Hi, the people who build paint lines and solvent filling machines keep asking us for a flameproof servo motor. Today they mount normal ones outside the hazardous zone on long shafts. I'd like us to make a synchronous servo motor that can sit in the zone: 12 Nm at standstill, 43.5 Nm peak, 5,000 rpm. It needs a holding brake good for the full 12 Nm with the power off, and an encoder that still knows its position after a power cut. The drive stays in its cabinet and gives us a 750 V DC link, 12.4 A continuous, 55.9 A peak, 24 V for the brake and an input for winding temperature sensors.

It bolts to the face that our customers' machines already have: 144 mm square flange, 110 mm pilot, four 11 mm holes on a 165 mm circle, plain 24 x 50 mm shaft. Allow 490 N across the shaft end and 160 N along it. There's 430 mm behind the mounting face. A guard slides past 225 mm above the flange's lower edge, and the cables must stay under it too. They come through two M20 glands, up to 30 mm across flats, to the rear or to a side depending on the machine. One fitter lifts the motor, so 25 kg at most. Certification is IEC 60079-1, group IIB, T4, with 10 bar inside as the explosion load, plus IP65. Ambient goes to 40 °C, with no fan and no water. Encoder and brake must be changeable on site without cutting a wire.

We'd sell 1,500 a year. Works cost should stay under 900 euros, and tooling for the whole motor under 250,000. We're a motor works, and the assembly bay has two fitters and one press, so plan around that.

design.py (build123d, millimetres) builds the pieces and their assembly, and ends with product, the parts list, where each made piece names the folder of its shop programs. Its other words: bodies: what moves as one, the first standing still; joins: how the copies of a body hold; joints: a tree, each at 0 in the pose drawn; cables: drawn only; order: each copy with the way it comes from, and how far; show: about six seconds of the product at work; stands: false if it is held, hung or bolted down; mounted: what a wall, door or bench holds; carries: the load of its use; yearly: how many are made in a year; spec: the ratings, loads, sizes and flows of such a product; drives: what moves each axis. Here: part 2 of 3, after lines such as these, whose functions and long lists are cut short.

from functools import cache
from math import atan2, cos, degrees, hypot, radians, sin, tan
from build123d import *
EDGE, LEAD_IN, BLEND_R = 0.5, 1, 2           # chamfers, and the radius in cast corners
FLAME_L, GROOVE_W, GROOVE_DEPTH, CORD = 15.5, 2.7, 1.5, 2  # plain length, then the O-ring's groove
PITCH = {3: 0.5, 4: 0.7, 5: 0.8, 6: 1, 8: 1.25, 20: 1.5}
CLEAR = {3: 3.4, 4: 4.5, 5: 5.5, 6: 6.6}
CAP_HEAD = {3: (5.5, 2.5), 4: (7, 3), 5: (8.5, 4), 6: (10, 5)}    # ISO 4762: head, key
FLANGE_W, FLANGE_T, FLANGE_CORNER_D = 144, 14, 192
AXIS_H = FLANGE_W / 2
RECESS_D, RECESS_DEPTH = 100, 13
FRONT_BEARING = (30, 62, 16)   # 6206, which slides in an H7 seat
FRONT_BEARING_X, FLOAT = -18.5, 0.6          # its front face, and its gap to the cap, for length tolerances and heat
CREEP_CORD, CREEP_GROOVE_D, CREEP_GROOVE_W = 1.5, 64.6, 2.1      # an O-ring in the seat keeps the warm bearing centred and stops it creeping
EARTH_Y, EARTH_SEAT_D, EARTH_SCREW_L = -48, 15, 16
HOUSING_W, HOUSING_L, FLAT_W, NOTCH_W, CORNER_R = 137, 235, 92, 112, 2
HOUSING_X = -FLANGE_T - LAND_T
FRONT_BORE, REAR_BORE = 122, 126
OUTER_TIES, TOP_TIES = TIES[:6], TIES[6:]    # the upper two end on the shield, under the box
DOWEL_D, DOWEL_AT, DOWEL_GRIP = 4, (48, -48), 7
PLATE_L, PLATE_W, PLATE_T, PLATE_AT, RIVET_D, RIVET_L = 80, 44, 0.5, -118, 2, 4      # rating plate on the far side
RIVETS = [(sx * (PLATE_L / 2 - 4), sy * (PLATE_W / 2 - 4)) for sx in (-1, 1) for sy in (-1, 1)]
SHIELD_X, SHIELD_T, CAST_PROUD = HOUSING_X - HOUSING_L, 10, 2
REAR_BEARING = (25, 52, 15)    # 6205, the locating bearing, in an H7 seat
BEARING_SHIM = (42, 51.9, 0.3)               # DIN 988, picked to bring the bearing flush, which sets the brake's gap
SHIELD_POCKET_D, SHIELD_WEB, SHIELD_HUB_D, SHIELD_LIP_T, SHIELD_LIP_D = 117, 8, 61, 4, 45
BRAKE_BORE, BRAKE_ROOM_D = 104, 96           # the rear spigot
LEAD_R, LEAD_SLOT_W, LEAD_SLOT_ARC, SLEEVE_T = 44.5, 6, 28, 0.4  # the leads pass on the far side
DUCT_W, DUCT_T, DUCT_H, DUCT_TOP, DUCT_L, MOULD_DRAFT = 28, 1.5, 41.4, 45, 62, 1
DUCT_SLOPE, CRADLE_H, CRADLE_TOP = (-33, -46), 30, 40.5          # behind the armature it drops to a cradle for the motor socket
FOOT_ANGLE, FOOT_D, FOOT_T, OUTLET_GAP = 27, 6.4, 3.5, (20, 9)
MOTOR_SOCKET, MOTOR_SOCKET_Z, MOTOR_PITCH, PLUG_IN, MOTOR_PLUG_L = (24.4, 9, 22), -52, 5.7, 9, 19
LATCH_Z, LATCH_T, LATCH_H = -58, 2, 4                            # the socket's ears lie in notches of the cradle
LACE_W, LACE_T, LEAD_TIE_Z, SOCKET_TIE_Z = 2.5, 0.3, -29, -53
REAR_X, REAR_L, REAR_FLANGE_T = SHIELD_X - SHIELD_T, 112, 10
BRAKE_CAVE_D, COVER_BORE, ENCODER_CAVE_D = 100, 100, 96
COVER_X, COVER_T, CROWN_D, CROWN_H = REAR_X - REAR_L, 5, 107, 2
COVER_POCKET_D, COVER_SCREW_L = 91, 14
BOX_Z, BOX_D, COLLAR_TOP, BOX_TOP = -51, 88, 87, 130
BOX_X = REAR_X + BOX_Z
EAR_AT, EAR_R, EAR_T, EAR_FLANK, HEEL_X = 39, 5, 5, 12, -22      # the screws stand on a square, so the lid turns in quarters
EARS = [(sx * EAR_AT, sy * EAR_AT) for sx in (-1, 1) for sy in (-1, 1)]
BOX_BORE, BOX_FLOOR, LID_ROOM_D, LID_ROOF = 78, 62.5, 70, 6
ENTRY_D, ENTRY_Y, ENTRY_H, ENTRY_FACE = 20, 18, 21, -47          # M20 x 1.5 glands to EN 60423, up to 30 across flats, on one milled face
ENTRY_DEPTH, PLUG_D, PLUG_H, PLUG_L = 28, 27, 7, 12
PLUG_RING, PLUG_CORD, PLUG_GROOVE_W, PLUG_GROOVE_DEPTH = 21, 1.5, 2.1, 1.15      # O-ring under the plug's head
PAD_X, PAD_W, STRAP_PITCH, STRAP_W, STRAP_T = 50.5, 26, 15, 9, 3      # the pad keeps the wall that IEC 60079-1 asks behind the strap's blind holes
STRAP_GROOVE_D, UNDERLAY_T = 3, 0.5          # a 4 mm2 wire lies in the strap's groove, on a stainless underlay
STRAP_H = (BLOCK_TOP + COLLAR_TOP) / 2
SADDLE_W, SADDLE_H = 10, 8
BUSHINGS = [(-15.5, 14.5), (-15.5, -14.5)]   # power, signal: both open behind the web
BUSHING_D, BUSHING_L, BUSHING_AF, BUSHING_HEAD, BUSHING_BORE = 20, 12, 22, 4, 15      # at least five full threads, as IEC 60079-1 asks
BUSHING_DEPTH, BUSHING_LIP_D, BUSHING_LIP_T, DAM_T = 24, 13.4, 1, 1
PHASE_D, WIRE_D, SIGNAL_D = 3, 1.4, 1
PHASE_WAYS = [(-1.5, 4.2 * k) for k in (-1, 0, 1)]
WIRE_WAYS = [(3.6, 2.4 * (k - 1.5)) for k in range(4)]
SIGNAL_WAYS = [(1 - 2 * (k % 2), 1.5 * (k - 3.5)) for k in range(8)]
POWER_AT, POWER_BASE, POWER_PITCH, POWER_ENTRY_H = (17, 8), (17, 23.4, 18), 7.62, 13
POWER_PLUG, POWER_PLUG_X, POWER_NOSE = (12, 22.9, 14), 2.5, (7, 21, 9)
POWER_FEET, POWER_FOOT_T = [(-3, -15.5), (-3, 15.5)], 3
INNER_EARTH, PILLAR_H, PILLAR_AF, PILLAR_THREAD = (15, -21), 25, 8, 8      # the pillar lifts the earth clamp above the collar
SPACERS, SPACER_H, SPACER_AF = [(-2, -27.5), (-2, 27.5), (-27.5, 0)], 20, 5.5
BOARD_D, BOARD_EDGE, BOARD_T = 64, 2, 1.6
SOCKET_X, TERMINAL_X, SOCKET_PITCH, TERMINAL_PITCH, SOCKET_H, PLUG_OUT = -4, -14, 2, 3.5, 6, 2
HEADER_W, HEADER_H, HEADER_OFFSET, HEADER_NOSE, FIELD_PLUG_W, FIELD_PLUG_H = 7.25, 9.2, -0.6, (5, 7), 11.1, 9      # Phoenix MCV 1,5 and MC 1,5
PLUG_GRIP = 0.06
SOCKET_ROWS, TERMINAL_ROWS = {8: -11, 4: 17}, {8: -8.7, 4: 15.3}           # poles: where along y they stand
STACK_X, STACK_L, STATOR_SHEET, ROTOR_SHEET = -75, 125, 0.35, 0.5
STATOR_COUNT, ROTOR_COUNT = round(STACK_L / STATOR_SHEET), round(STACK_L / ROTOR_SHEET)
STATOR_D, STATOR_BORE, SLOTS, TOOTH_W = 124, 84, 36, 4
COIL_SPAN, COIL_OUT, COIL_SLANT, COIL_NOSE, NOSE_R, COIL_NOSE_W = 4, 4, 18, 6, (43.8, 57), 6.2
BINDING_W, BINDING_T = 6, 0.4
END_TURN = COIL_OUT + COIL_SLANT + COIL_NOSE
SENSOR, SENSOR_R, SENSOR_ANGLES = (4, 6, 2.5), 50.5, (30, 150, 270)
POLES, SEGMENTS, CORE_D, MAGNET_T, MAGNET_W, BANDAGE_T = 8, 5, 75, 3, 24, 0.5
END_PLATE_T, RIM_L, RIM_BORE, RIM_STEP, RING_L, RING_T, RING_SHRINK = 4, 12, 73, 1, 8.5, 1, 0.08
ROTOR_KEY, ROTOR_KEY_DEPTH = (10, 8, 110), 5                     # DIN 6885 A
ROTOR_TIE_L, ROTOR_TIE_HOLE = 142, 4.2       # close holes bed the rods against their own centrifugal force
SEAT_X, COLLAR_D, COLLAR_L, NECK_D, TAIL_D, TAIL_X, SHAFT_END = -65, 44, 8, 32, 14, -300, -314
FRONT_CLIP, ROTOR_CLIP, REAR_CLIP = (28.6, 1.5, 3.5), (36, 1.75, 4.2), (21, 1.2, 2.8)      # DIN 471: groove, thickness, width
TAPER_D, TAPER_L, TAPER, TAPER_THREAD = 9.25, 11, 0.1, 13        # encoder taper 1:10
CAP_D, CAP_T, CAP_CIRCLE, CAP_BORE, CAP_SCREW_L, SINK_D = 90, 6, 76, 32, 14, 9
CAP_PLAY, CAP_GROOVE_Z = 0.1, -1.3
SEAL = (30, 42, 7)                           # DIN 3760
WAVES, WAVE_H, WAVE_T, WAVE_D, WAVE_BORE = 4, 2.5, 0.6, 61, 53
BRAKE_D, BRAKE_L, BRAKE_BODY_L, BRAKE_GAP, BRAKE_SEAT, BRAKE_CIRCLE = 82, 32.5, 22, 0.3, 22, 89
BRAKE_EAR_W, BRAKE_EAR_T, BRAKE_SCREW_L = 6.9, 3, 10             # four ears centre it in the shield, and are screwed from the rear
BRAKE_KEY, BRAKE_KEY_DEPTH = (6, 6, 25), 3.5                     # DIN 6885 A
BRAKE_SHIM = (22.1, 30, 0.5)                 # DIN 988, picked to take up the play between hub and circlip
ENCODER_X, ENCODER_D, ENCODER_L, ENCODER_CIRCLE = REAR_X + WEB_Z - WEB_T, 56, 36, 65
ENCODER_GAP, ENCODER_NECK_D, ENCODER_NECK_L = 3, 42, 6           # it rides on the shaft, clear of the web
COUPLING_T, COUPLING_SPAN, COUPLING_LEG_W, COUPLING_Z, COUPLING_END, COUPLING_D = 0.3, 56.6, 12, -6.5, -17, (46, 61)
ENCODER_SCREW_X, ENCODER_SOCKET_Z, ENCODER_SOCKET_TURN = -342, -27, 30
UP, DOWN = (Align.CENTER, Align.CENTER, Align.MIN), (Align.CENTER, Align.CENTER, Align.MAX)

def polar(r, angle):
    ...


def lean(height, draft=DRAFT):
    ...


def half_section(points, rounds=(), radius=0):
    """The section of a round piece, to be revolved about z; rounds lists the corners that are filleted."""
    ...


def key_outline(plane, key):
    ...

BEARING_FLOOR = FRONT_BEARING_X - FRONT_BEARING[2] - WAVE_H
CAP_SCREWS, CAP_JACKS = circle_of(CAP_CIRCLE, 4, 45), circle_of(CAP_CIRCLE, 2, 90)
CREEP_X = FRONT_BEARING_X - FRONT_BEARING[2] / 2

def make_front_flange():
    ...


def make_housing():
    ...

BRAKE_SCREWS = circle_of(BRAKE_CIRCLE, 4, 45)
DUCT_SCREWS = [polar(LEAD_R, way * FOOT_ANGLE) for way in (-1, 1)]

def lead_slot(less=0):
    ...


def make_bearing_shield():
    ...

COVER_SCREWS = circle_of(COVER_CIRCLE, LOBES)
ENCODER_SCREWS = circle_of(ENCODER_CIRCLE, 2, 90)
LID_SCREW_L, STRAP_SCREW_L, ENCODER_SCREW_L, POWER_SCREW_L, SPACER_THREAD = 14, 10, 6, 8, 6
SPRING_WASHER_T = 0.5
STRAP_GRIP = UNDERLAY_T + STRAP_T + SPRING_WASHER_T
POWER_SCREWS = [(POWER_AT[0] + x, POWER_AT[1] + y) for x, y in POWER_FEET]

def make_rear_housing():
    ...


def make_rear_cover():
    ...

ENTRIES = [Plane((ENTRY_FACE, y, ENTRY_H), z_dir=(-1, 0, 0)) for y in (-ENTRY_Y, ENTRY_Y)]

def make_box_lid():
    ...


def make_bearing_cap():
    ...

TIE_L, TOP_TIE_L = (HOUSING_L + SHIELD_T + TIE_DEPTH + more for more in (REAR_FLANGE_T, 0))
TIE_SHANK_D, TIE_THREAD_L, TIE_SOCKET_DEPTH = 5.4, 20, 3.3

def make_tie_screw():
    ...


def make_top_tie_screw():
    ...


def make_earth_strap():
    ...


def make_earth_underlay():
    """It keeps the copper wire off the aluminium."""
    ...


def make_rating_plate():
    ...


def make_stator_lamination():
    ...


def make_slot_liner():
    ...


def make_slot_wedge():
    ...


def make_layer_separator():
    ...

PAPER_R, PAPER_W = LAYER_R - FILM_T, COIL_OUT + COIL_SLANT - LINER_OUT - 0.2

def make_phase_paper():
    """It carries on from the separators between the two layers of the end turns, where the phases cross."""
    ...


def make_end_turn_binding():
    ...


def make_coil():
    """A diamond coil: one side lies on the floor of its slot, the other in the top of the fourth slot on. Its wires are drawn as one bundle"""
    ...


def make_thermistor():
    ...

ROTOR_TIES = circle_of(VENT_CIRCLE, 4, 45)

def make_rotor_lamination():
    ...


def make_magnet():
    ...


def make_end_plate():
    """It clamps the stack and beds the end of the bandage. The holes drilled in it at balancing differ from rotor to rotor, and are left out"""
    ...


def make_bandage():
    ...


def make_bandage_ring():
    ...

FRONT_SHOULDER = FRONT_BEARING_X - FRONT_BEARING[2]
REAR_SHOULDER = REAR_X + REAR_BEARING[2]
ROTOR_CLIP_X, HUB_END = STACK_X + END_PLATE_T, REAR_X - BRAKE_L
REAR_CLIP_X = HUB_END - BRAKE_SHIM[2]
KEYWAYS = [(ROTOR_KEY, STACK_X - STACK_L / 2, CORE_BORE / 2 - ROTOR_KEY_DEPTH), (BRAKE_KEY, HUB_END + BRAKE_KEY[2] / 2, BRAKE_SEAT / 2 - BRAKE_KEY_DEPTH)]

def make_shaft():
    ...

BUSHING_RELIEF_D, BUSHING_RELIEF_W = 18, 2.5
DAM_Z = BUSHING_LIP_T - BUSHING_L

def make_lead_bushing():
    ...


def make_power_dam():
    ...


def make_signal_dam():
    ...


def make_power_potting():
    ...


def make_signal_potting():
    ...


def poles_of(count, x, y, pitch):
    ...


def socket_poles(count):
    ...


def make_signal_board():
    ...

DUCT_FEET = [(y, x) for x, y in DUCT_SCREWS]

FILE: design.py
DUCT_FLOOR = [(0, DUCT_H), (DUCT_SLOPE[0], DUCT_H), (DUCT_SLOPE[1], CRADLE_H), (-DUCT_L, CRADLE_H)]
DUCT_RIM = [(0, DUCT_TOP), (DUCT_SLOPE[0], DUCT_TOP), (DUCT_SLOPE[1] + 2, CRADLE_TOP), (-DUCT_L, CRADLE_TOP)]
SIDE_VIEW = Plane((0, 0, 0), x_dir=(0, 0, 1), z_dir=(-1, 0, 0))
MOTOR_SOCKET_H = CRADLE_H + DUCT_T + MOTOR_SOCKET[1] / 2


def duct_half(height, less=0):
    return DUCT_W / 2 - less - lean(DUCT_TOP - height, MOULD_DRAFT)


def duct_body(less=0):
    """The duct's outside, or with less its trough, which is open at the top."""
    floor = [(z - less / 2 * (0 > z > -DUCT_L), h + less) for z, h in DUCT_FLOOR]
    with BuildPart() as body:
        with BuildSketch(SIDE_VIEW) as side:
            Polygon(*[(z, h + less) for z, h in DUCT_RIM], *floor[::-1], align=None)
            fillet([v for v in side.vertices() if any((Vector(v) - Vector(corner)).length < 0.01 for corner in floor[1:3])], 4)
        extrude(amount=DUCT_W, both=True)
        with BuildSketch():
            Polygon(*[(way * duct_half(h, less), h) for way, h in ((-1, 0), (1, 0), (1, AXIS_H), (-1, AXIS_H))], align=None)
        extrude(amount=-DUCT_L, mode=Mode.INTERSECT)
    return body.part


def latch_notches():
    with BuildPart() as notches:
        with BuildSketch(Plane((0, CRADLE_TOP - LATCH_H, LATCH_Z), x_dir=(1, 0, 0), z_dir=(0, 1, 0))):
            Rectangle(DUCT_W, LATCH_T + 0.1)
        extrude(amount=LATCH_H, taper=-MOULD_DRAFT)
    return notches.part


def make_lead_duct():
    """An open trough, so the leads lift out of it, and it comes off for a change of the brake."""
    with BuildPart() as duct:
        add(duct_body())
        with BuildSketch():
            for x, y in DUCT_FEET:
                way = x / abs(x)
                root = (way * (DUCT_W / 2 - DUCT_T), (DUCT_H + DUCT_TOP) / 2)
                with Locations((x, y)):
                    Circle(FOOT_D / 2)
                with Locations(((x + root[0]) / 2, (y + root[1]) / 2)):
                    Rectangle(hypot(x - root[0], y - root[1]), DUCT_TOP - DUCT_H, rotation=degrees(atan2(y - root[1], x - root[0])))
        extrude(amount=-FOOT_T)
        add(duct_body(DUCT_T), mode=Mode.SUBTRACT)
        add(latch_notches(), mode=Mode.SUBTRACT)
        with Locations((0, DUCT_H, 0)):      # the brake's leads come up here
            Box(OUTLET_GAP[0], 4 * DUCT_T, OUTLET_GAP[1], align=DOWN, mode=Mode.SUBTRACT)
        with Locations(*DUCT_FEET):
            Hole(CLEAR[3] / 2)
    return duct.part


# ---- Bought parts, to their outer sizes

def cap_screw(d, length):
    """ISO 4762."""
    head, key = CAP_HEAD[d]
    with BuildPart() as screw:
        revolve(half_section([(0, d), (head / 2, d, d / 10), (head / 2, 0), (d / 2, 0), (d / 2, -length, d / 10), (0, -length)]), Axis.Z)
        with BuildSketch(Plane.XY.offset(d)):
            RegularPolygon(key / 2, 6, major_radius=False)
        extrude(amount=-0.55 * d, mode=Mode.SUBTRACT)
    return screw.part


def make_cap_screw():
    """ISO 10642 M4."""
    with BuildPart() as screw:
        revolve(half_section([(0, 0), (4.48, 0), (2, -2.48), (2, -CAP_SCREW_L, 0.4), (0, -CAP_SCREW_L)]), Axis.Z)
        with BuildSketch():
            RegularPolygon(1.25, 6, major_radius=False)
        extrude(amount=-1.8, mode=Mode.SUBTRACT)
    return screw.part


def lace(low, high, crown):
    """Lacing tape round the duct, and over what lies in it."""
    with BuildPart() as tape:
        with BuildSketch():
            for more, mode in ((LACE_T, Mode.ADD), (0, Mode.SUBTRACT)):
                side = [(duct_half(low) + more, low - more), (duct_half(high) + more, high + more), *[(x, y + more) for x, y in crown]]
                Polygon(*side, *[(-x, y) for x, y in side[::-1]], align=None, mode=mode)
        extrude(amount=-LACE_W)
    return tape.part


def make_lead_tie():
    return lace(DUCT_H, DUCT_TOP, [(DUCT_W / 2 - DUCT_T, DUCT_TOP), (1.5 * PHASE_D, LEAD_R + PHASE_D / 2)])


def make_socket_tie():
    return lace(CRADLE_H, CRADLE_TOP, [])


MOTOR_PHASES = [(MOTOR_PITCH * k, 0) for k in (-1, 0, 1)]
MOTOR_WIRES = [(-9.6, 1.5), (-9.6, -1.5), (9.6, -1.5), (9.6, 1.5)]      # thermistor, brake, brake, thermistor
WIRE_IN = 3                                                             # how far a lead is drawn into a plug


def motor_plug_outline(plane, grip=0):
    """One corner is cut, as a key."""
    with BuildSketch(plane) as outline:
        Rectangle(MOTOR_SOCKET[0] - 2 + grip, MOTOR_SOCKET[1] - 2 + grip)
        chamfer(outline.vertices().sort_by_distance((DUCT_W, DUCT_W, 0))[0], 1)
    return outline.sketch


def lead_holes(plane):
    for places, d in ((MOTOR_PHASES, PHASE_D), (MOTOR_WIRES, WIRE_D)):
        with Locations(plane), Locations(*places):
            Cylinder(d / 2 + 0.05, 2 * WIRE_IN, mode=Mode.SUBTRACT)


def make_motor_socket():
    with BuildPart() as housing:
        Box(*MOTOR_SOCKET, align=DOWN)
        with Locations((0, (MOTOR_SOCKET[1] - LATCH_H) / 2, LATCH_Z - MOTOR_SOCKET_Z)):
            Box(DUCT_W - 0.5, LATCH_H, LATCH_T)
        extrude(motor_plug_outline(Plane.XY.offset(-MOTOR_SOCKET[2])), PLUG_IN, mode=Mode.SUBTRACT)
        lead_holes(Plane.XY)
    return housing.part


def make_motor_plug():
    with BuildPart() as housing:
        extrude(motor_plug_outline(Plane.XY, PLUG_GRIP), -MOTOR_PLUG_L)
        lead_holes(Plane.XY.offset(-MOTOR_PLUG_L))
    return housing.part


def make_lead_sleeve():
    """It lines the slot in the shield, so that no lead lies on a cut edge."""
    with BuildPart() as sleeve:
        extrude(lead_slot(0.02), SHIELD_T, dir=(0, 0, -1))
        extrude(lead_slot(SLEEVE_T), SHIELD_T, dir=(0, 0, -1), mode=Mode.SUBTRACT)
    return sleeve.part


def ring(bore, outside, width):
    with BuildPart() as part:
        Cylinder(outside / 2, width, align=UP)
        Hole(bore / 2)
    return part.part


def make_rotor_rod():
    with BuildPart() as rod:
        Cylinder(4 / 2, ROTOR_TIE_L, align=DOWN)
        chamfer(rod.edges().filter_by(GeomType.CIRCLE), 0.4)
    return rod.part


def make_nut():
    with BuildPart() as nut:
        with BuildSketch():
            RegularPolygon(3.5, 6, major_radius=False)
            Circle(2, mode=Mode.SUBTRACT)
        extrude(amount=3.2)
    return nut.part


def dowel(length):
    with BuildPart() as pin:
        Cylinder(DOWEL_D / 2, length, align=UP)
        chamfer(pin.edges().filter_by(GeomType.CIRCLE), 0.4)
    return pin.part


def o_ring_bore(bore):
    return bore - 2 * GROOVE_DEPTH


def cord_ring(bore, cord):
    with BuildPart() as part:
        Torus((bore + cord) / 2, cord / 2)
    return part.part


def o_ring(bore):
    return cord_ring(o_ring_bore(bore), CORD)


def bearing_ring(size, outer):
    """The outer ring carries the seals and the balls."""
    bore, outside, width = size
    split = bore / 2 + 0.16 * (outside - bore)
    lip = outside / 2 - 0.14 * (outside - bore)
    inner_section = [(bore / 2, 0, 0.3), (split, 0), (split, width), (bore / 2, width, 0.3)]
    outer_section = [(split + 0.05, 0.5), (lip, 0.5), (lip, 0), (outside / 2, 0, 0.8), (outside / 2, width, 0.8), (lip, width), (lip, width - 0.5), (split + 0.05, width - 0.5)]
    with BuildPart() as part:
        revolve(half_section(outer_section if outer else inner_section), Axis.Z)
    return part.part


def circlip(clip):
    groove, thickness, width = clip
    with BuildPart() as part:
        with BuildSketch():
            with Locations((0, -0.6)):
                Circle(groove / 2 + width - 0.6)
            with Locations(*[(x, groove / 2 + 2.2) for x in (-3.4, 3.4)]):
                Circle(2.4)
                Circle(1, mode=Mode.SUBTRACT)
            Circle(groove / 2, mode=Mode.SUBTRACT)
            Rectangle(2.4, groove, align=(Align.CENTER, Align.MIN), mode=Mode.SUBTRACT)
        extrude(amount=thickness)
    return part.part


def make_wave_spring():
    """As fitted; 3.7 mm high when free."""
    rise = WAVE_H - WAVE_T
    stations = [(0, 0), (6, 0), (16, 0.2), (29, 0.8), (39, 1), (51, 1), (61, 0.8), (74, 0.2), (84, 0), (90, 0)]
    with BuildPart() as wave:
        for angle, lift in stations:
            with BuildSketch(Plane.XZ.rotated((0, 0, angle))):
                with Locations(((WAVE_D + WAVE_BORE) / 4, lift * rise + WAVE_T / 2)):
                    Rectangle((WAVE_D - WAVE_BORE) / 2, WAVE_T)
        loft(ruled=True)
    with BuildPart() as spring:
        with PolarLocations(0, WAVES):
            add(wave.part)
    return spring.part


def make_shaft_seal():
    """The lip is drawn a little into the shaft that it presses on."""
    bore, outside, width = SEAL
    r, big = bore / 2, outside / 2
    with BuildPart() as seal:
        revolve(half_section([(big, 0, EDGE), (big, width, EDGE), (r + 0.4, width), (r + 0.9, 3.5), (r - 0.2, 1.6), (r + 0.9, 0.6), (r + 2.4, 0.6),
                              (r + 2.4, width - 1.5), (big - 1.5, width - 1.5), (big - 1.5, 0)]), Axis.Z)
    return seal.part


def parallel_key(key):
    with BuildPart() as part:
        extrude(key_outline(Plane.XY, key), key[1])
    return part.part


BRAKE_HUB_D, OUTLET_D, OUTLET_L, OUTLET_Z = 32, 3, 4, -5
WIRE_RUNS = (-9, -7, 7, 9)                   # where thermistor and brake wires lie in the duct
OUTLET_TOP = round(((BRAKE_D / 2) ** 2 - WIRE_RUNS[1] ** 2) ** 0.5, 1)


def make_brake_body():
    with BuildPart() as body:
        revolve(half_section([(SHIELD_LIP_D / 2, 0), (BRAKE_D / 2, 0, EDGE), (BRAKE_D / 2, -BRAKE_BODY_L, EDGE), (BRAKE_D / 2 - 5, -BRAKE_BODY_L), (BRAKE_D / 2 - 5, 1 - BRAKE_BODY_L),
                              (BRAKE_D / 2 - 14, 1 - BRAKE_BODY_L), (BRAKE_D / 2 - 14, -BRAKE_BODY_L), (BRAKE_HUB_D / 2 + 1, -BRAKE_BODY_L), (BRAKE_HUB_D / 2 + 1, -1), (SHIELD_LIP_D / 2, -1)]), Axis.Z)
        with BuildSketch():
            with PolarLocations(BRAKE_CIRCLE / 2 - BRAKE_EAR_W / 2, 4, 45):
                SlotCenterToCenter(BRAKE_EAR_W, BRAKE_EAR_W)
        extrude(amount=-BRAKE_EAR_T)
        with Locations(*BRAKE_SCREWS):
            Hole(CLEAR[3] / 2)
        with Locations(*[Plane((y, OUTLET_TOP, OUTLET_Z), z_dir=(0, 1, 0)) for y in WIRE_RUNS[1:3]]):
            Hole(OUTLET_D / 2, OUTLET_L)
    return body.part


def make_brake_outlet():
    """The sleeve through which a lead leaves the brake's coil."""
    with BuildPart() as sleeve:
        Cylinder(OUTLET_D / 2 - 0.02, OUTLET_L, align=DOWN)
        Hole(WIRE_D / 2 + 0.05, OUTLET_L / 2)
    return sleeve.part


def make_brake_armature():
    face = -BRAKE_BODY_L - BRAKE_GAP
    with BuildPart() as armature:
        revolve(half_section([(BRAKE_SEAT / 2, 0, EDGE), (BRAKE_HUB_D / 2, 0), (BRAKE_HUB_D / 2, face), (BRAKE_D / 2 - 1, face), (BRAKE_D / 2 - 1, face - 4.5), (BRAKE_D / 2 - 8, face - 4.5),
                              (BRAKE_D / 2 - 8, face - 8, EDGE), (BRAKE_HUB_D / 2 + 2, face - 8), (BRAKE_HUB_D / 2 + 2, -BRAKE_L, EDGE), (BRAKE_SEAT / 2, -BRAKE_L)]), Axis.Z)
        Box(BRAKE_KEY[0], BRAKE_SEAT / 2 - BRAKE_KEY_DEPTH + BRAKE_KEY[1] + 0.3, 3 * BRAKE_L, align=(Align.CENTER, Align.MIN, Align.CENTER), mode=Mode.SUBTRACT)
    return armature.part


ENCODER_HUB_D = 14


def plug_size(count):
    """JST PH: across, along."""
    return 3.5, SOCKET_PITCH * count + 0.9


ENCODER_SOCKET = Rot(0, 0, ENCODER_SOCKET_TURN) * Plane((0, ENCODER_D / 2 + 2, ENCODER_SOCKET_Z), x_dir=(0, 0, 1), z_dir=(0, 1, 0)).location


def make_encoder_body():
    bore, shoulder, end = ENCODER_HUB_D / 2 + 0.05, -ENCODER_GAP - ENCODER_NECK_L, -ENCODER_GAP - ENCODER_L
    with BuildPart() as body:
        with Locations((0, 0, COUPLING_END)):      # lugs for the coupling
            Box(COUPLING_SPAN, COUPLING_LEG_W, 4, align=UP)
        Hole(ENCODER_NECK_D / 2, ENCODER_L)
        revolve(half_section([(bore, -ENCODER_GAP), (ENCODER_NECK_D / 2, -ENCODER_GAP), (ENCODER_NECK_D / 2, shoulder), (ENCODER_D / 2, shoulder),
                              (ENCODER_D / 2, end, 2), (bore + 5, end), (bore, end + 4)]), Axis.Z)
        with Locations(ENCODER_SOCKET):
            Box(plug_size(8)[0] + 2, plug_size(8)[1] + 2, SOCKET_H + 2, align=DOWN)
            Box(*plug_size(8), SOCKET_H - 1, align=DOWN, mode=Mode.SUBTRACT)
    return body.part


def make_encoder_coupling():
    """A ring of spring strip with two legs to the web and two to the encoder: stiff in torsion, it gives 0.5 mm along the axis and 0.2 across."""
    inside = (Align.MIN, Align.CENTER, Align.MAX)
    with BuildPart() as coupling:
        with BuildSketch(Plane.XY.offset(COUPLING_Z)):
            Circle(COUPLING_D[1] / 2)
            Rectangle(COUPLING_SPAN + 2 * COUPLING_T, COUPLING_SPAN + 2 * COUPLING_T, mode=Mode.INTERSECT)
            Circle(COUPLING_D[0] / 2, mode=Mode.SUBTRACT)
        extrude(amount=-COUPLING_T)
        with Locations((0, 0, COUPLING_Z)), PolarLocations(COUPLING_SPAN / 2, 2):
            Box(COUPLING_T, COUPLING_LEG_W, COUPLING_Z - COUPLING_END, align=inside)
        with PolarLocations(COUPLING_SPAN / 2, 2, 90):
            Box(COUPLING_T, COUPLING_LEG_W, -COUPLING_Z, align=inside)
            Box(ENCODER_CIRCLE - COUPLING_SPAN, COUPLING_LEG_W, COUPLING_T, align=inside)
        with Locations(*ENCODER_SCREWS):
            Hole(CLEAR[3] / 2, 1)
    return coupling.part


def make_encoder_shaft():
    end = ENCODER_SCREW_X - SHAFT_END
    with BuildPart() as shaft:
        revolve(half_section([(CLEAR[5] / 2, TAPER_L), ((TAPER_D - TAPER * TAPER_L) / 2, TAPER_L), (TAPER_D / 2, 0), (TAPER_D / 2, -1.5),
                              (ENCODER_HUB_D / 2, -1.5), (ENCODER_HUB_D / 2, end), (CLEAR[5] / 2, end)]), Axis.Z)
    return shaft.part


def socket(count):
    across, along = plug_size(count)
    with BuildPart() as part:
        Box(across + 1, along + 1, SOCKET_H, align=UP)
        with Locations((0, 0, 1)):
            Box(across, along, SOCKET_H, align=UP, mode=Mode.SUBTRACT)
    return part.part


def plug(count):
    with BuildPart() as part:
        Box(*(size + PLUG_GRIP for size in plug_size(count)), SOCKET_H - 1 + PLUG_OUT, align=UP)
        with Locations((0, 0, SOCKET_H - 1 + PLUG_OUT)), GridLocations(0, SOCKET_PITCH, 1, count):
            Hole(WIRE_D / 2 + 0.05, 3)
    return part.part


def header(count):
    with BuildPart() as block:
        Box(HEADER_W, TERMINAL_PITCH * count + 1.4, HEADER_H, align=UP)
        with Locations((0, 0, HEADER_H)):
            Box(HEADER_NOSE[0], TERMINAL_PITCH * count - 0.6, HEADER_NOSE[1], align=DOWN, mode=Mode.SUBTRACT)
    return block.part


def field_plug(count, pitch, size, nose):
    """The installer screws the cores into it outside the box. They enter from above; the screws are at the front."""
    with BuildPart() as block:
        Box(*size, align=UP)
        Box(nose[0] + PLUG_GRIP, nose[1] + PLUG_GRIP, nose[2], align=DOWN)
        for _, y in poles_of(count, 0, 0, pitch):
            with Locations((-size[0] / 6, y, size[2])):
                Box(0.6 * pitch, 0.6 * pitch, size[2] / 2, align=DOWN, mode=Mode.SUBTRACT)
            with Locations(Plane((size[0] / 2, y, size[2] / 2), z_dir=(1, 0, 0))):
                Hole(0.35 * pitch, 1.5)
    return block.part


def signal_field_plug(count):
    return field_plug(count, TERMINAL_PITCH, (FIELD_PLUG_W, TERMINAL_PITCH * count, FIELD_PLUG_H), (HEADER_NOSE[0], TERMINAL_PITCH * count - 0.6, HEADER_NOSE[1]))


def make_power_terminal():
    """The phase leads enter screw clamps from the rear, in sight, and these are tightened from above."""
    with BuildPart() as block:
        with BuildSketch():
            with Locations((POWER_FEET[0][0], 0)):
                SlotCenterToCenter(2 * POWER_FEET[1][1], 7, rotation=90)
        extrude(amount=POWER_FOOT_T)
        Box(*POWER_BASE, align=UP)
        with Locations(*POWER_FEET):
            Hole(CLEAR[3] / 2)
        with Locations((POWER_PLUG_X, 0, POWER_BASE[2])):
            Box(*POWER_NOSE, align=DOWN, mode=Mode.SUBTRACT)
        for x, y in poles_of(3, -POWER_BASE[0] / 2, 0, POWER_PITCH):
            with Locations(Plane((x, y, POWER_ENTRY_H), z_dir=(-1, 0, 0))):
                Hole(PHASE_D / 2 + 0.3, WIRE_IN)
            with Locations((x + 4, y, POWER_BASE[2])):
                Hole(2, 1.5)
    return block.part


def spacer(d, af, height, thread):
    with BuildPart() as pillar:
        with BuildSketch():
            RegularPolygon(af / 2, 6, major_radius=False)
        extrude(amount=height)
        Cylinder(d / 2, thread, align=DOWN)
        with Locations((0, 0, height)):
            Hole(d / 2, thread + 2)
    return pillar.part


def make_earth_clamp():
    with BuildPart() as clamp:
        Box(SADDLE_W, SADDLE_W, SADDLE_H, align=UP)
        fillet(clamp.edges().filter_by(Axis.Z), 1.5)
        chamfer(clamp.faces().sort_by(Axis.Z)[-1].edges(), EDGE)
        Hole(CLEAR[5] / 2)
        with Locations((-SADDLE_W / 2, 0, SADDLE_H / 2 - 0.5)):      # the wire's channel
            Cylinder(1.6, SADDLE_W, rotation=(90, 0, 0), mode=Mode.SUBTRACT)
    return clamp.part


def make_stopping_plug():
    with BuildPart() as part:
        revolve(half_section([(0, PLUG_H), (PLUG_D / 2, PLUG_H), (PLUG_D / 2, 0), (ENTRY_D / 2, 0), (ENTRY_D / 2, -PLUG_L, LEAD_IN), (0, -PLUG_L)], [(PLUG_D / 2, PLUG_H)], 2), Axis.Z)
        with BuildSketch():
            Circle(PLUG_RING / 2 - 0.1 + PLUG_GROOVE_W)
            Circle(PLUG_RING / 2 - 0.1, mode=Mode.SUBTRACT)
        extrude(amount=PLUG_GROOVE_DEPTH, mode=Mode.SUBTRACT)
        with BuildSketch(Plane.XY.offset(PLUG_H)):
            RegularPolygon(5, 6, major_radius=False)
        extrude(amount=-8, mode=Mode.SUBTRACT)
    return part.part


def make_drive_rivet():
    with BuildPart() as rivet:
        revolve(half_section([(0, 1.3), (1.8, 1.3), (1.8, 0), (RIVET_D / 2, 0), (RIVET_D / 2, -RIVET_L, 0.2), (0, -RIVET_L)], [(1.8, 1.3)], 1.1), Axis.Z)
    return rivet.part


# ---- Places

def on_axis(x, at=(0, 0), turn=0):
    """z forward along the motor at station x."""
    return Plane((x, at[0], AXIS_H + at[1]), x_dir=(0, 1, 0), z_dir=(1, 0, 0)).location * Rot(0, 0, turn)


def rearward(x, at=(0, 0), turn=0):
    return on_axis(x, at, turn) * Rot(0, 180, 0)


def in_box(at, height=0):
    return Pos(BOX_X + at[0], at[1], AXIS_H + BOX_FLOOR + height)


def groove_at(root, way):
    return root + way * (FLAME_L + GROOVE_W / 2)


STACK_MIDDLE, STACK_END = STACK_X - STACK_L / 2, STACK_X - STACK_L
NOSE_END = STACK_END - END_TURN
SLOT_ANGLES = [360 * k / SLOTS for k in range(SLOTS)]
LID_PLACE = Pos(BOX_X, 0, AXIS_H + COLLAR_TOP)
EARTH_PLACE = Pos(-FLANGE_T / 2, EARTH_Y, FLANGE_W - EDGE)
PLATE_PLACE = Plane((HOUSING_X + PLATE_AT, HOUSING_W / 2, AXIS_H), x_dir=(1, 0, 0), z_dir=(0, 1, 0)).location
STRAP_PLACE = on_axis(BOX_X + PAD_X - EDGE, (0, STRAP_H))
ENCODER_PLUG_PLACE = on_axis(ENCODER_X) * ENCODER_SOCKET * Pos(0, 0, 1 - SOCKET_H)
DUCT_PLACE = on_axis(REAR_X, turn=-90)
MOTOR_PLUG_Z = MOTOR_SOCKET_Z - MOTOR_SOCKET[2] + PLUG_IN
STRAP_SCREWS = [-STRAP_PITCH / 2, STRAP_PITCH / 2]
BOARD_TOP, PILLAR_TOP, NUT_H = SPACER_H + BOARD_T, SPRING_WASHER_T + PILLAR_H, 3.2
HEADERS = {count: (TERMINAL_X + HEADER_OFFSET, y) for count, y in TERMINAL_ROWS.items()}
NOSE_OUT = STACK_L / 2 + COIL_OUT + COIL_SLANT

if __name__ == "__main__":
    stator_lamination, rotor_lamination, liner, wedge, coil, magnet = make_stator_lamination(), make_rotor_lamination(), make_slot_liner(), make_slot_wedge(), make_coil(), make_magnet()
    separator, paper, binding = make_layer_separator(), make_phase_paper(), make_end_turn_binding()
    end_plate, bandage_ring, thermistor, bushing, board_spacer = make_end_plate(), make_bandage_ring(), make_thermistor(), make_lead_bushing(), spacer(3, SPACER_AF, SPACER_H, SPACER_THREAD)
    earth_clamp, stopping_plug, rivet, nut, sunk_screw = make_earth_clamp(), make_stopping_plug(), make_drive_rivet(), make_nut(), make_cap_screw()
    m3x6, m3x8, m3x10, m4x10, m4x14, m5x16 = (cap_screw(*size) for size in ((3, 6), (3, POWER_SCREW_L), (3, BRAKE_SCREW_L), (4, STRAP_SCREW_L), (4, 14), (5, EARTH_SCREW_L)))
    m4_spring, m5_spring, plug_ring = ring(4.3, 9, SPRING_WASHER_T), ring(5.3, 10, SPRING_WASHER_T), cord_ring(PLUG_RING, PLUG_CORD)
    rotor_tie, tie, top_tie, outlet = make_rotor_rod(), make_tie_screw(), make_top_tie_screw(), make_brake_outlet()
    assembly = Compound(children=[
        on_axis(0) * make_front_flange(),  # Front flange-1
        on_axis(HOUSING_X) * make_housing(),  # Housing-1
        on_axis(SHIELD_X) * make_bearing_shield(),  # Bearing shield-1
        on_axis(REAR_X) * make_rear_housing(),  # Rear housing-1
        on_axis(COVER_X) * make_rear_cover(),  # Rear cover-1
        LID_PLACE * make_box_lid(),  # Box lid-1
        on_axis(-RECESS_DEPTH) * make_bearing_cap(),  # Bearing cap-1
        *[on_axis(STACK_X - STATOR_SHEET * (k + 1)) * stator_lamination for k in range(STATOR_COUNT)],  # Stator lamination
        *[on_axis(STACK_MIDDLE, turn=a) * liner for a in SLOT_ANGLES],  # Slot liner
        *[on_axis(STACK_MIDDLE, turn=a) * wedge for a in SLOT_ANGLES],  # Slot wedge
        *[on_axis(STACK_MIDDLE, turn=a) * separator for a in SLOT_ANGLES],  # Layer separator
        *[on_axis(STACK_MIDDLE + way * (NOSE_OUT - 0.1 - PAPER_W / 2) - PAPER_W / 2) * paper for way in (1, -1)],  # Phase paper
        *[on_axis(STACK_MIDDLE + way * NOSE_OUT - BINDING_W / 2) * binding for way in (1, -1)],  # End turn binding
        *[on_axis(STACK_MIDDLE, turn=a) * coil for a in SLOT_ANGLES],  # Coil
        *[on_axis(NOSE_END, polar(SENSOR_R, a), a) * thermistor for a in SENSOR_ANGLES],  # Thermistor
        on_axis(SHIELD_X) * make_lead_sleeve(),  # Lead sleeve-1
        DUCT_PLACE * make_lead_duct(),  # Lead duct-1
        *[rearward(REAR_X - FOOT_T, at) * m3x10 for at in DUCT_SCREWS],  # Duct screw
        DUCT_PLACE * Pos(0, MOTOR_SOCKET_H, MOTOR_SOCKET_Z) * make_motor_socket(),  # Motor socket-1
        DUCT_PLACE * Pos(0, MOTOR_SOCKET_H, MOTOR_PLUG_Z) * make_motor_plug(),  # Motor plug-1
        DUCT_PLACE * Pos(0, 0, LEAD_TIE_Z) * make_lead_tie(),  # Lead tie-1
        DUCT_PLACE * Pos(0, 0, SOCKET_TIE_Z) * make_socket_tie(),  # Socket tie-1
        on_axis(0) * make_shaft(),  # Shaft-1
        *[on_axis(STACK_END + ROTOR_SHEET * k) * rotor_lamination for k in range(ROTOR_COUNT)],  # Rotor lamination
        *[on_axis(STACK_END + (k + 0.5) * STACK_L / SEGMENTS, turn=(pole + 0.5) * 360 / POLES) * magnet for k in range(SEGMENTS) for pole in range(POLES)],  # Magnet
        on_axis(STACK_X) * end_plate,  # End plate-1
        rearward(STACK_END) * end_plate,  # End plate-2
        *[on_axis(STACK_MIDDLE + ROTOR_TIE_L / 2, at) * rotor_tie for at in ROTOR_TIES],  # Rotor rod
        *[on_axis(x, at) * nut for x in (STACK_X + END_PLATE_T, STACK_END - END_PLATE_T - NUT_H) for at in ROTOR_TIES],  # Rotor nut
        on_axis(STACK_MIDDLE) * make_bandage(),  # Bandage-1
        on_axis(STACK_X + RIM_L) * bandage_ring,  # Bandage ring-1
        rearward(STACK_END - RIM_L) * bandage_ring,  # Bandage ring-2
        Pos(KEYWAYS[0][1], 0, AXIS_H + KEYWAYS[0][2]) * parallel_key(ROTOR_KEY),  # Rotor key-1
        Pos(KEYWAYS[1][1], 0, AXIS_H + KEYWAYS[1][2]) * parallel_key(BRAKE_KEY),  # Brake key-1
        on_axis(FRONT_SHOULDER) * bearing_ring(FRONT_BEARING, False),  # Front bearing inner-1
        on_axis(FRONT_SHOULDER) * bearing_ring(FRONT_BEARING, True),  # Front bearing outer-1
        on_axis(REAR_X) * bearing_ring(REAR_BEARING, False),  # Rear bearing inner-1
        on_axis(REAR_X) * bearing_ring(REAR_BEARING, True),  # Rear bearing outer-1
        on_axis(FRONT_BEARING_X) * circlip(FRONT_CLIP),  # Front circlip-1
        on_axis(ROTOR_CLIP_X) * circlip(ROTOR_CLIP),  # Rotor circlip-1
        on_axis(REAR_SHOULDER) * ring(*BEARING_SHIM),  # Bearing shim-1
        on_axis(REAR_CLIP_X) * ring(*BRAKE_SHIM),  # Brake shim-1
        rearward(REAR_CLIP_X, turn=180) * circlip(REAR_CLIP),  # Rear circlip-1
        on_axis(BEARING_FLOOR) * make_wave_spring(),  # Wave spring-1
        on_axis(CAP_T - RECESS_DEPTH - SEAL[2]) * make_shaft_seal(),  # Shaft seal-1
        *[on_axis(CAP_T - RECESS_DEPTH, at) * sunk_screw for at in CAP_SCREWS],  # Cap screw
        DUCT_PLACE * make_brake_body(),  # Brake body-1
        *[DUCT_PLACE * Plane((x, OUTLET_TOP, OUTLET_Z), z_dir=(0, 1, 0)).location * outlet for x in WIRE_RUNS[1:3]],  # Brake outlet
        on_axis(REAR_X) * make_brake_armature(),  # Brake armature-1
        *[rearward(REAR_X - BRAKE_EAR_T, at) * m3x10 for at in BRAKE_SCREWS],  # Brake screw
        on_axis(ENCODER_X) * make_encoder_body(),  # Encoder body-1
        on_axis(ENCODER_X) * make_encoder_coupling(),  # Encoder coupling-1
        on_axis(SHAFT_END) * make_encoder_shaft(),  # Encoder shaft-1
        rearward(ENCODER_SCREW_X) * cap_screw(5, 50),  # Encoder centre screw-1

        *[rearward(ENCODER_X - COUPLING_T, at) * m3x6 for at in ENCODER_SCREWS],  # Encoder screw
        on_axis(groove_at(HOUSING_X, -1)) * o_ring(FRONT_BORE),  # Flange O-ring-1
        on_axis(CAP_GROOVE_Z - GROOVE_W / 2 - RECESS_DEPTH) * o_ring(FRONT_BEARING[1]),  # Cap O-ring-1
        on_axis(CREEP_X) * cord_ring(FRONT_BEARING[1], CREEP_CORD),  # Bearing O-ring-1
        on_axis(groove_at(SHIELD_X, 1)) * o_ring(REAR_BORE),  # Shield front O-ring-1
        on_axis(groove_at(REAR_X, -1)) * o_ring(BRAKE_BORE),  # Shield rear O-ring-1
        on_axis(groove_at(COVER_X, 1)) * o_ring(COVER_BORE),  # Cover O-ring-1
        LID_PLACE * Pos(0, 0, groove_at(0, -1)) * o_ring(BOX_BORE),  # Lid O-ring-1
        on_axis(HOUSING_X - DOWEL_GRIP, DOWEL_AT) * dowel(2 * DOWEL_GRIP),  # Front dowel-1
        on_axis(REAR_X - DOWEL_GRIP, DOWEL_AT) * dowel(SHIELD_T + 2 * DOWEL_GRIP),  # Rear dowel-1
        *[rearward(REAR_X - REAR_FLANGE_T, at) * tie for at in OUTER_TIES],  # Tie screw
        *[rearward(REAR_X, at) * top_tie for at in TOP_TIES],  # Top tie screw
        *[rearward(COVER_X - COVER_T, at) * m4x14 for at in COVER_SCREWS],  # Cover screw
        *[LID_PLACE * Pos(x, y, EAR_T) * m4x14 for x, y in EARS],  # Lid screw
        *[LID_PLACE * entry.location * stopping_plug for entry in ENTRIES],  # Stopping plug
        *[LID_PLACE * entry.offset(PLUG_GROOVE_DEPTH / 2).location * plug_ring for entry in ENTRIES],  # Plug O-ring
        *[in_box(at) * Rot(0, 0, 30) * bushing for at in BUSHINGS],  # Lead bushing
        in_box(BUSHINGS[0], DAM_Z) * make_power_dam(),  # Power dam-1
        in_box(BUSHINGS[1], DAM_Z) * make_signal_dam(),  # Signal dam-1
        in_box(BUSHINGS[0]) * make_power_potting(),  # Power potting-1
        in_box(BUSHINGS[1]) * make_signal_potting(),  # Signal potting-1
        in_box(POWER_AT) * make_power_terminal(),  # Power terminal-1
        *[in_box(at, POWER_FOOT_T) * m3x8 for at in POWER_SCREWS],  # Terminal screw
        in_box(POWER_AT, POWER_BASE[2]) * Pos(POWER_PLUG_X, 0, 0) * field_plug(3, POWER_PITCH, POWER_PLUG, POWER_NOSE),  # Power field plug-1
        *[in_box(at) * board_spacer for at in SPACERS],  # Spacer
        in_box((0, 0), SPACER_H) * make_signal_board(),  # Signal board-1
        *[in_box(at, BOARD_TOP) * m3x6 for at in SPACERS],  # Board screw
        in_box((SOCKET_X, SOCKET_ROWS[8]), BOARD_TOP) * socket(8),  # Encoder socket-1
        in_box((SOCKET_X, SOCKET_ROWS[4]), BOARD_TOP) * socket(4),  # Brake socket-1
        in_box((SOCKET_X, SOCKET_ROWS[8]), BOARD_TOP + 1) * plug(8),  # Encoder plug-1
        ENCODER_PLUG_PLACE * plug(8),  # Encoder plug-2
        in_box((SOCKET_X, SOCKET_ROWS[4]), BOARD_TOP + 1) * plug(4),  # Brake plug-1
        in_box(HEADERS[8], BOARD_TOP) * header(8),  # Encoder terminal-1
        in_box(HEADERS[4], BOARD_TOP) * header(4),  # Brake terminal-1
        in_box(HEADERS[8], BOARD_TOP + HEADER_H) * signal_field_plug(8),  # Encoder field plug-1
        in_box(HEADERS[4], BOARD_TOP + HEADER_H) * signal_field_plug(4),  # Brake field plug-1
        EARTH_PLACE * earth_clamp,  # Earth clamp-1
        in_box(INNER_EARTH, SPRING_WASHER_T) * spacer(5, PILLAR_AF, PILLAR_H, PILLAR_THREAD),  # Earth pillar-1
        in_box(INNER_EARTH, PILLAR_TOP) * Rot(0, 0, 180) * earth_clamp,  # Box earth clamp-1
        *[place * m5_spring for place in (EARTH_PLACE * Pos(0, 0, SADDLE_H), in_box(INNER_EARTH), in_box(INNER_EARTH, PILLAR_TOP + SADDLE_H))],  # Earth spring washer
        EARTH_PLACE * Pos(0, 0, SADDLE_H + SPRING_WASHER_T) * m5x16,  # Earth screw-1
        in_box(INNER_EARTH, PILLAR_TOP + SADDLE_H + SPRING_WASHER_T) * m5x16,  # Box earth screw-1
        STRAP_PLACE * make_earth_underlay(),  # Earth underlay-1
        STRAP_PLACE * Pos(0, 0, UNDERLAY_T) * make_earth_strap(),  # Earth strap-1
        *[STRAP_PLACE * Pos(y, 0, UNDERLAY_T + STRAP_T) * m4_spring for y in STRAP_SCREWS],  # Strap spring washer
        *[STRAP_PLACE * Pos(y, 0, STRAP_GRIP) * m4x10 for y in STRAP_SCREWS],  # Strap screw
        PLATE_PLACE * make_rating_plate(),  # Rating plate-1
        *[PLATE_PLACE * Pos(x, y, PLATE_T) * rivet for x, y in RIVETS],  # Drive rivet
    ])


# ---- Wiring

BACK, FORE, RISE, FALL = [-1, 0, 0], [1, 0, 0], [0, 0, 1], [0, 0, -1]
PLUG_MOUTH, RISER_X = BOARD_TOP + SOCKET_H + PLUG_OUT, BOARD_EDGE + 2.5
WIRE_H, MOTOR_PLUG_END = DUCT_H + DUCT_T + WIRE_D / 2 + 0.1, MOTOR_PLUG_Z - MOTOR_PLUG_L
PIGTAIL_H, BRAKE_RISERS = (39, 33), poles_of(4, RISER_X, 21.2, 1.6)      # phases and wires come to the bushing at these heights; in the box the wires rise beside the phases
WIRE_LEVEL = BUSHING_HEAD + 3.2 * WIRE_D


def stop(x, y, height, way):
    """A point of a lead, with its height above the axis."""
    return ["frame", [x, y, AXIS_H + height], way]


def box_stop(at, height, way=RISE):
    return stop(BOX_X + at[0], at[1], BOX_FLOOR + height, way)


def in_bushing(bushing, way):
    return bushing[0] + way[0], bushing[1] + way[1]


def along_duct(across, out, pole):
    """Along the trough, and down its slope into the motor socket."""
    return [stop(REAR_X + DUCT_SLOPE[0], out, across, BACK), *[stop(REAR_X + MOTOR_SOCKET_Z - z, MOTOR_SOCKET_H + pole[1], pole[0], BACK) for z in (0, WIRE_IN)]]


def pigtail(pole, way, height, loop):
    """From the motor plug, in a loop behind the encoder that gives slack to plug it, and up through the power bushing."""
    at = in_bushing(BUSHINGS[0], way)
    start, end = Vector(MOTOR_SOCKET_H + pole[1], pole[0]), Vector(at[1], height)
    across, mouth, bend = (end - start).normalized(), REAR_X + MOTOR_PLUG_END, BOX_FLOOR - BUSHING_L - 2 - height
    return [*[stop(mouth + z, start.X, start.Y, BACK) for z in (WIRE_IN, 0)],
            *[stop(mouth - loop, p.X, p.Y, [0, across.X, across.Y]) for p in (start + across * loop, end - across * loop)],
            stop(mouth, end.X, end.Y, FORE), stop(BOX_X + at[0] - bend, end.X, end.Y, FORE), box_stop(at, -BUSHING_L - 2), box_stop(at, BUSHING_HEAD)]


def phase_lead(k):
    across = (k - 1) * (PHASE_D + 0.4)
    return [stop(NOSE_END, *polar(SENSOR_R, (k - 1) * 360 / SLOTS), BACK), stop(SHIELD_X, LEAD_R, across, BACK), *along_duct(across, LEAD_R, MOTOR_PHASES[k])]


def phase_pigtail(k):
    start, end = Vector(in_bushing(BUSHINGS[0], PHASE_WAYS[k])), poles_of(3, POWER_AT[0] - POWER_BASE[0] / 2, POWER_AT[1], POWER_PITCH)[k]
    way = (Vector(end) - start).normalized()
    return [*pigtail(MOTOR_PHASES[k], PHASE_WAYS[k], PIGTAIL_H[0], 19 - 3.5 * k), box_stop(tuple(start + way * (POWER_ENTRY_H - BUSHING_HEAD)), POWER_ENTRY_H, list(way)),
            *[box_stop((end[0] + x, end[1]), POWER_ENTRY_H, FORE) for x in (0, WIRE_IN)]]


def to_board(at, riser, pole, level):
    """From the bushing forward under the board, up past its edge, and in a loop down into the plug."""
    way, bend, turn = (Vector(riser) - Vector(at)).normalized(), level - BUSHING_HEAD, (RISER_X - SOCKET_X) / 2
    return [*[box_stop(tuple(p), level, list(way)) for p in (Vector(at) + way * bend, Vector(riser) - way * bend)], box_stop(riser, level + bend),
            box_stop((RISER_X, pole[1]), PLUG_MOUTH), box_stop((SOCKET_X + turn, pole[1]), PLUG_MOUTH + turn, BACK),
            box_stop(pole, PLUG_MOUTH, FALL), box_stop(pole, PLUG_MOUTH - WIRE_IN, FALL)]


def wire_pigtail(k):
    return [*pigtail(MOTOR_WIRES[k], WIRE_WAYS[k], PIGTAIL_H[1], (23, 11, 9, 7)[k]),
            *to_board(in_bushing(BUSHINGS[0], WIRE_WAYS[k]), BRAKE_RISERS[k], socket_poles(4)[k], WIRE_LEVEL)]


def round_end_turns(start, end, r=SENSOR_R):
    count = round(abs(end - start) / 30) + 1
    sense = 1 if end > start else -1
    return [stop(NOSE_END - SENSOR[2] / 2, *polar(r, a), [0, *polar(sense, a + 90)]) for a in [start + (end - start) * k / count for k in range(count + 1)]]


SENSOR_HALF = 3.3      # degrees from a thermistor's middle to its leads
LINK_D, LINK_R, LINK_GAP = 2.4, (45, 47.3, 53.8), 2.5      # the sleeved wire between coils: one ring for each phase, with its ends so many degrees from a coil's middle
STAR_R, STAR_ANGLES = 56.1, (170, 180, 190)                # the star point joins the last coil of each phase


def coil_links(phase):
    """From coil to coil of a phase, both ways round from its lead to the star point: two parallel paths of six coils."""
    coils = [a for a in SLOT_ANGLES if (a * POLES / 2 + 30) // 60 % 3 == phase]
    return [round_end_turns(a + LINK_GAP, b - LINK_GAP, LINK_R[phase]) for a, b in zip(coils, [*coils[1:], coils[0] + 360])]


def thermistor_lead(k, start, end):
    return [*round_end_turns(start, end), stop(SHIELD_X, WIRE_H, WIRE_RUNS[k], BACK), *along_duct(WIRE_RUNS[k], WIRE_H, MOTOR_WIRES[k])]


def brake_lead(k):
    x, across, bend = REAR_X + OUTLET_Z, WIRE_RUNS[k], 3.2 * WIRE_D
    return [*[stop(x, OUTLET_TOP - inside, across, [0, 1, 0]) for inside in (OUTLET_L / 2, 0)], stop(x - bend, OUTLET_TOP + bend, across, BACK), *along_duct(across, WIRE_H, MOTOR_WIRES[k])]


ENCODER_OUT = [0, *polar(1, 90 + ENCODER_SOCKET_TURN)]


def encoder_lead(k):
    at, pole = in_bushing(BUSHINGS[1], SIGNAL_WAYS[k]), socket_poles(8)[k]
    mouth = Vector(ENCODER_OUT) * (ENCODER_D / 2 + 2 + PLUG_OUT) + Vector(0, *polar(pole[1] - SOCKET_ROWS[8], ENCODER_SOCKET_TURN))
    return [*[stop(ENCODER_X + ENCODER_SOCKET_Z, p.Y, p.Z, ENCODER_OUT) for p in (mouth - Vector(ENCODER_OUT) * WIRE_IN, mouth)],
            box_stop(at, 2 - BUSHING_DEPTH), box_stop(at, BUSHING_HEAD), *to_board(at, (RISER_X, pole[1]), pole, WIRE_LEVEL)]


# ---- The product

def copies(name, count):
    return [f"{name}-{k + 1}" for k in range(count)]


def put(names, way=None, travel=20, **more):
    step = {"put": [names] if isinstance(names, str) else names, **more}
    return {**step, "from": way, "travel": travel} if way else step


def made(material, finish, **more):
    return {"material": material, "finish": finish, **more}


def bought(name, material, finish, grams, **more):
    return {"bought": name, "material": material, "finish": finish, "grams": grams, **more}


def thread(d, start, end, male=False):
    return {"male": male, "d": d, "pitch": PITCH[d], "from": list(start), "to": list(end)}


def painted_screw(d, length):
    return {"bought": f"ISO4762 M{d}x{length}", "finish": BLACK}


BLACK = "#0b0b0c paint"
CASTING = "aluminium A356"      # solution treated and aged to T6 before machining
STATOR_SHEETS, ROTOR_SHEETS, MAGNETS = copies("Stator lamination", STATOR_COUNT), copies("Rotor lamination", ROTOR_COUNT), copies("Magnet", POLES * SEGMENTS)
LINERS, WEDGES, SEPARATORS, COILS = (copies(name, SLOTS) for name in ("Slot liner", "Slot wedge", "Layer separator", "Coil"))
PAPERS, BINDINGS = copies("Phase paper", 2), copies("End turn binding", 2)
FRONT_BEARING_NAME, REAR_BEARING_NAME = "deep-groove ball bearing 6206-2RS C3, 30 x 62 x 16", "deep-groove ball bearing 6205-2RS C3, 25 x 52 x 15"
BRAKE_NAME = "permanent-magnet holding brake 15 Nm, 24 V 18 W, 82 x 32.5, grip and release rated up to a 0.6 gap"
ENCODER_NAME = "optical multi-turn absolute encoder, 12 V 0.1 A, taper shaft 1:10, own bearings, stator coupling"
LACE_NAME = "glass lacing tape 2.5 x 0.3"
CLAMP_NAME = "nickel-plated earth clamp M5 for 4 mm2"
MADE = {
    "Front flange": made(CASTING, BLACK, inside="aluminium"), "Housing": made("aluminium 6063-T6", BLACK), "Bearing shield": made(CASTING, BLACK),
    "Rear housing": made(CASTING, BLACK, threads=[thread(BUSHING_D, (v, BOX_FLOOR, BOX_Z + u), (v, BOX_FLOOR - BUSHING_L, BOX_Z + u)) for u, v in BUSHINGS]),
    "Rear cover": made(CASTING, BLACK), "Box lid": made(CASTING, BLACK), "Bearing cap": made("aluminium 6061-T6", "aluminium"),
    "Shaft": made("steel C45", "polished steel"),
    **{name: made("bolt steel 23MnB4", BLACK, threads=[thread(6, (0, 0, TIE_THREAD_L - length), (0, 0, -length), True)]) for name, length in (("Tie screw", TIE_L), ("Top tie screw", TOP_TIE_L))},
    "Stator lamination": made("electrical steel M270-35A", "steel"), "Rotor lamination": made("electrical steel M400-50A", "steel"),
    "Slot liner": made("PET", "#efe6cf plastic"),      # aramid-faced polyester film, class F
    "End plate": made("aluminium 6061-T6", "aluminium"), "Bandage ring": made("stainless steel 304", "stainless steel"),
    "Lead bushing": made("brass C360", "brass", threads=[thread(BUSHING_D, (0, 0, -BUSHING_RELIEF_W), (0, 0, -BUSHING_L), True)]),
    "Power dam": made("silicone", "#a8432c rubber"), "Signal dam": made("silicone", "#a8432c rubber"), "Lead duct": made("PBT-GF30 V0", "#8d9094 plastic"),
    "Signal board": made("FR4", "green plastic"), "Earth strap": made("stainless steel 304", BLACK),
    "Earth underlay": made("stainless steel 304", "stainless steel"), "Rating plate": made("stainless steel 304", "stainless steel"),
}
BOUGHT = {
    "Coil": bought("enamelled copper wire 2 x 0.8, class 200, 9 turns wound in the slots", "copper", "copper", 32),
    # Winders' suppliers sell slot closures ready formed, by the metre, in steps of base width.
    "Slot wedge": bought("preformed slot closure, aramid-polyester laminate 0.2, class F, base 3, legs 3", "aramid paper", "#efe6cf plastic", 0.3),
    "Layer separator": bought("preformed slot closure, aramid-polyester laminate 0.2, class F, base 4, legs 3", "aramid paper", "#efe6cf plastic", 0.3),
    "Phase paper": bought("aramid paper tape 20 x 0.2, class H", "aramid paper", "#efe6cf plastic", 1.2),
    "End turn binding": bought("woven glass binding tape 6 x 0.4", "glass fibre", "#e4dfd0 plastic", 1.5),
    "Thermistor": bought("PTC thermistor 130 C, DIN 44081", "silicone", "#3060b0 plastic", 0.5),
    "Magnet": bought("NdFeB N42UH arc magnet 24 x 25 x 3", "neodymium", "nickel", 13.5),
    "Bandage": bought("glass banding tape with epoxy, 20 wide", "glass fibre", "#c9bb72 plastic", 35),
    "Rotor key": bought("parallel key DIN 6885 A 10 x 8 x 110", "steel", "steel", 68),
    "Brake key": bought("parallel key DIN 6885 A 6 x 6 x 25", "steel", "steel", 7),
    "Front bearing inner": bought(FRONT_BEARING_NAME, "bearing steel", "steel", 60), "Front bearing outer": bought(FRONT_BEARING_NAME, "bearing steel", "steel", 140),
    "Rear bearing inner": bought(REAR_BEARING_NAME, "bearing steel", "steel", 40), "Rear bearing outer": bought(REAR_BEARING_NAME, "bearing steel", "steel", 90),
    "Front circlip": bought("circlip DIN 471 30 x 1.5", "spring steel", "blackened steel", 3.3, flexible=True),
    "Rear circlip": bought("circlip DIN 471 22 x 1.2", "spring steel", "blackened steel", 1.5, flexible=True),
    "Rotor circlip": bought("circlip DIN 471 38 x 1.75", "spring steel", "blackened steel", 5.6, flexible=True),
    "Bearing shim": bought("shim ring DIN 988 42 x 52 x 0.3", "steel", "steel", 1.7), "Brake shim": bought("shim ring DIN 988 22 x 30 x 0.5", "steel", "steel", 1.3),
    "Wave spring": bought("wave spring washer 61 x 53 x 0.6, 3.7 free, 140 N at 2.5", "spring steel", "blackened steel", 3.4, flexible=True),
    "Shaft seal": bought("radial shaft seal DIN 3760 A 30 x 42 x 7 FKM", "rubber FKM", "#4a2f22 rubber", 9),
    "Brake body": bought(BRAKE_NAME, "steel", "zinc steel", 640),
    "Brake outlet": bought(BRAKE_NAME, "PA6", "black plastic", 0.1), "Brake armature": bought(BRAKE_NAME, "steel", "blackened steel", 260),
    "Encoder body": bought(ENCODER_NAME, "aluminium", "aluminium", 190), "Encoder shaft": bought(ENCODER_NAME, "stainless steel", "stainless steel", 30),
    "Encoder coupling": bought(ENCODER_NAME, "stainless spring steel 301", "stainless steel", 4, flexible=True),
    **{name: {"bought": f"ORING {o_ring_bore(bore):g}x{CORD}", "material": "rubber FKM"} for name, bore in (
        ("Cap O-ring", FRONT_BEARING[1]), ("Flange O-ring", FRONT_BORE), ("Shield front O-ring", REAR_BORE), ("Shield rear O-ring", BRAKE_BORE), ("Cover O-ring", COVER_BORE), ("Lid O-ring", BOX_BORE))},
    "Plug O-ring": {"bought": f"ORING {PLUG_RING}x{PLUG_CORD}", "material": "rubber FKM"}, "Bearing O-ring": {"bought": f"ORING {FRONT_BEARING[1]}x{CREEP_CORD}", "material": "rubber FKM"},
    "Motor socket": bought("keyed hybrid socket housing with crimp contacts, 3 x 30 A (60 A for 5 s) and 4 x 5 A, 630 V", "PA6", "black plastic", 7),
    "Motor plug": bought("keyed hybrid plug housing with crimp contacts, 3 x 30 A (60 A for 5 s) and 4 x 5 A, 630 V", "PA6", "white plastic", 5),
    "Lead tie": bought(LACE_NAME, "glass fibre", "#e4dfd0 plastic", 0.1), "Socket tie": bought(LACE_NAME, "glass fibre", "#e4dfd0 plastic", 0.1),
    "Lead sleeve": bought("silicone-coated glass sleeving 16 x 0.4", "silicone", "#a8432c rubber", 0.5),
    "Front dowel": {"bought": f"ISO2338 {DOWEL_D}x{2 * DOWEL_GRIP}"}, "Rear dowel": {"bought": f"ISO2338 {DOWEL_D}x{SHIELD_T + 2 * DOWEL_GRIP}"},
    "Cover screw": painted_screw(4, COVER_SCREW_L), "Lid screw": painted_screw(4, LID_SCREW_L), "Strap screw": painted_screw(4, STRAP_SCREW_L), "Earth screw": painted_screw(5, EARTH_SCREW_L),
    "Rotor rod": {"bought": f"ROD M4x{ROTOR_TIE_L}"}, "Rotor nut": {"bought": "ISO4032 M4"}, "Cap screw": {"bought": f"ISO10642 M4x{CAP_SCREW_L}"},
    "Brake screw": {"bought": f"ISO4762 M3x{BRAKE_SCREW_L}"}, "Duct screw": {"bought": f"ISO4762 M3x{BRAKE_SCREW_L}"},
    "Encoder centre screw": {"bought": "ISO4762 M5x50"}, "Encoder screw": {"bought": f"ISO4762 M3x{ENCODER_SCREW_L}"},
    "Terminal screw": {"bought": f"ISO4762 M3x{POWER_SCREW_L}"}, "Board screw": {"bought": "ISO4762 M3x6"},
    "Power terminal": bought("plug-in terminal block, base with screw clamps and feet, 3 poles at 7.62, 4 mm2, 32 A (60 A for 5 s), 1000 V", "PA6", "#3f9a52 plastic", 18),
    "Power field plug": bought("keyed terminal plug, 3 poles at 7.62, 4 mm2, 32 A (60 A for 5 s), 1000 V", "PA6", "#3f9a52 plastic", 13),
    "Stopping plug": bought("Ex d stopping plug M20 x 1.5, hexagon socket", "brass", BLACK, 56, threads=[thread(ENTRY_D, (0, 0, 0), (0, 0, -PLUG_L), True)]),
    "Power potting": bought("epoxy potting resin", "epoxy resin", "#30261e plastic", 3), "Signal potting": bought("epoxy potting resin", "epoxy resin", "#30261e plastic", 3.5),
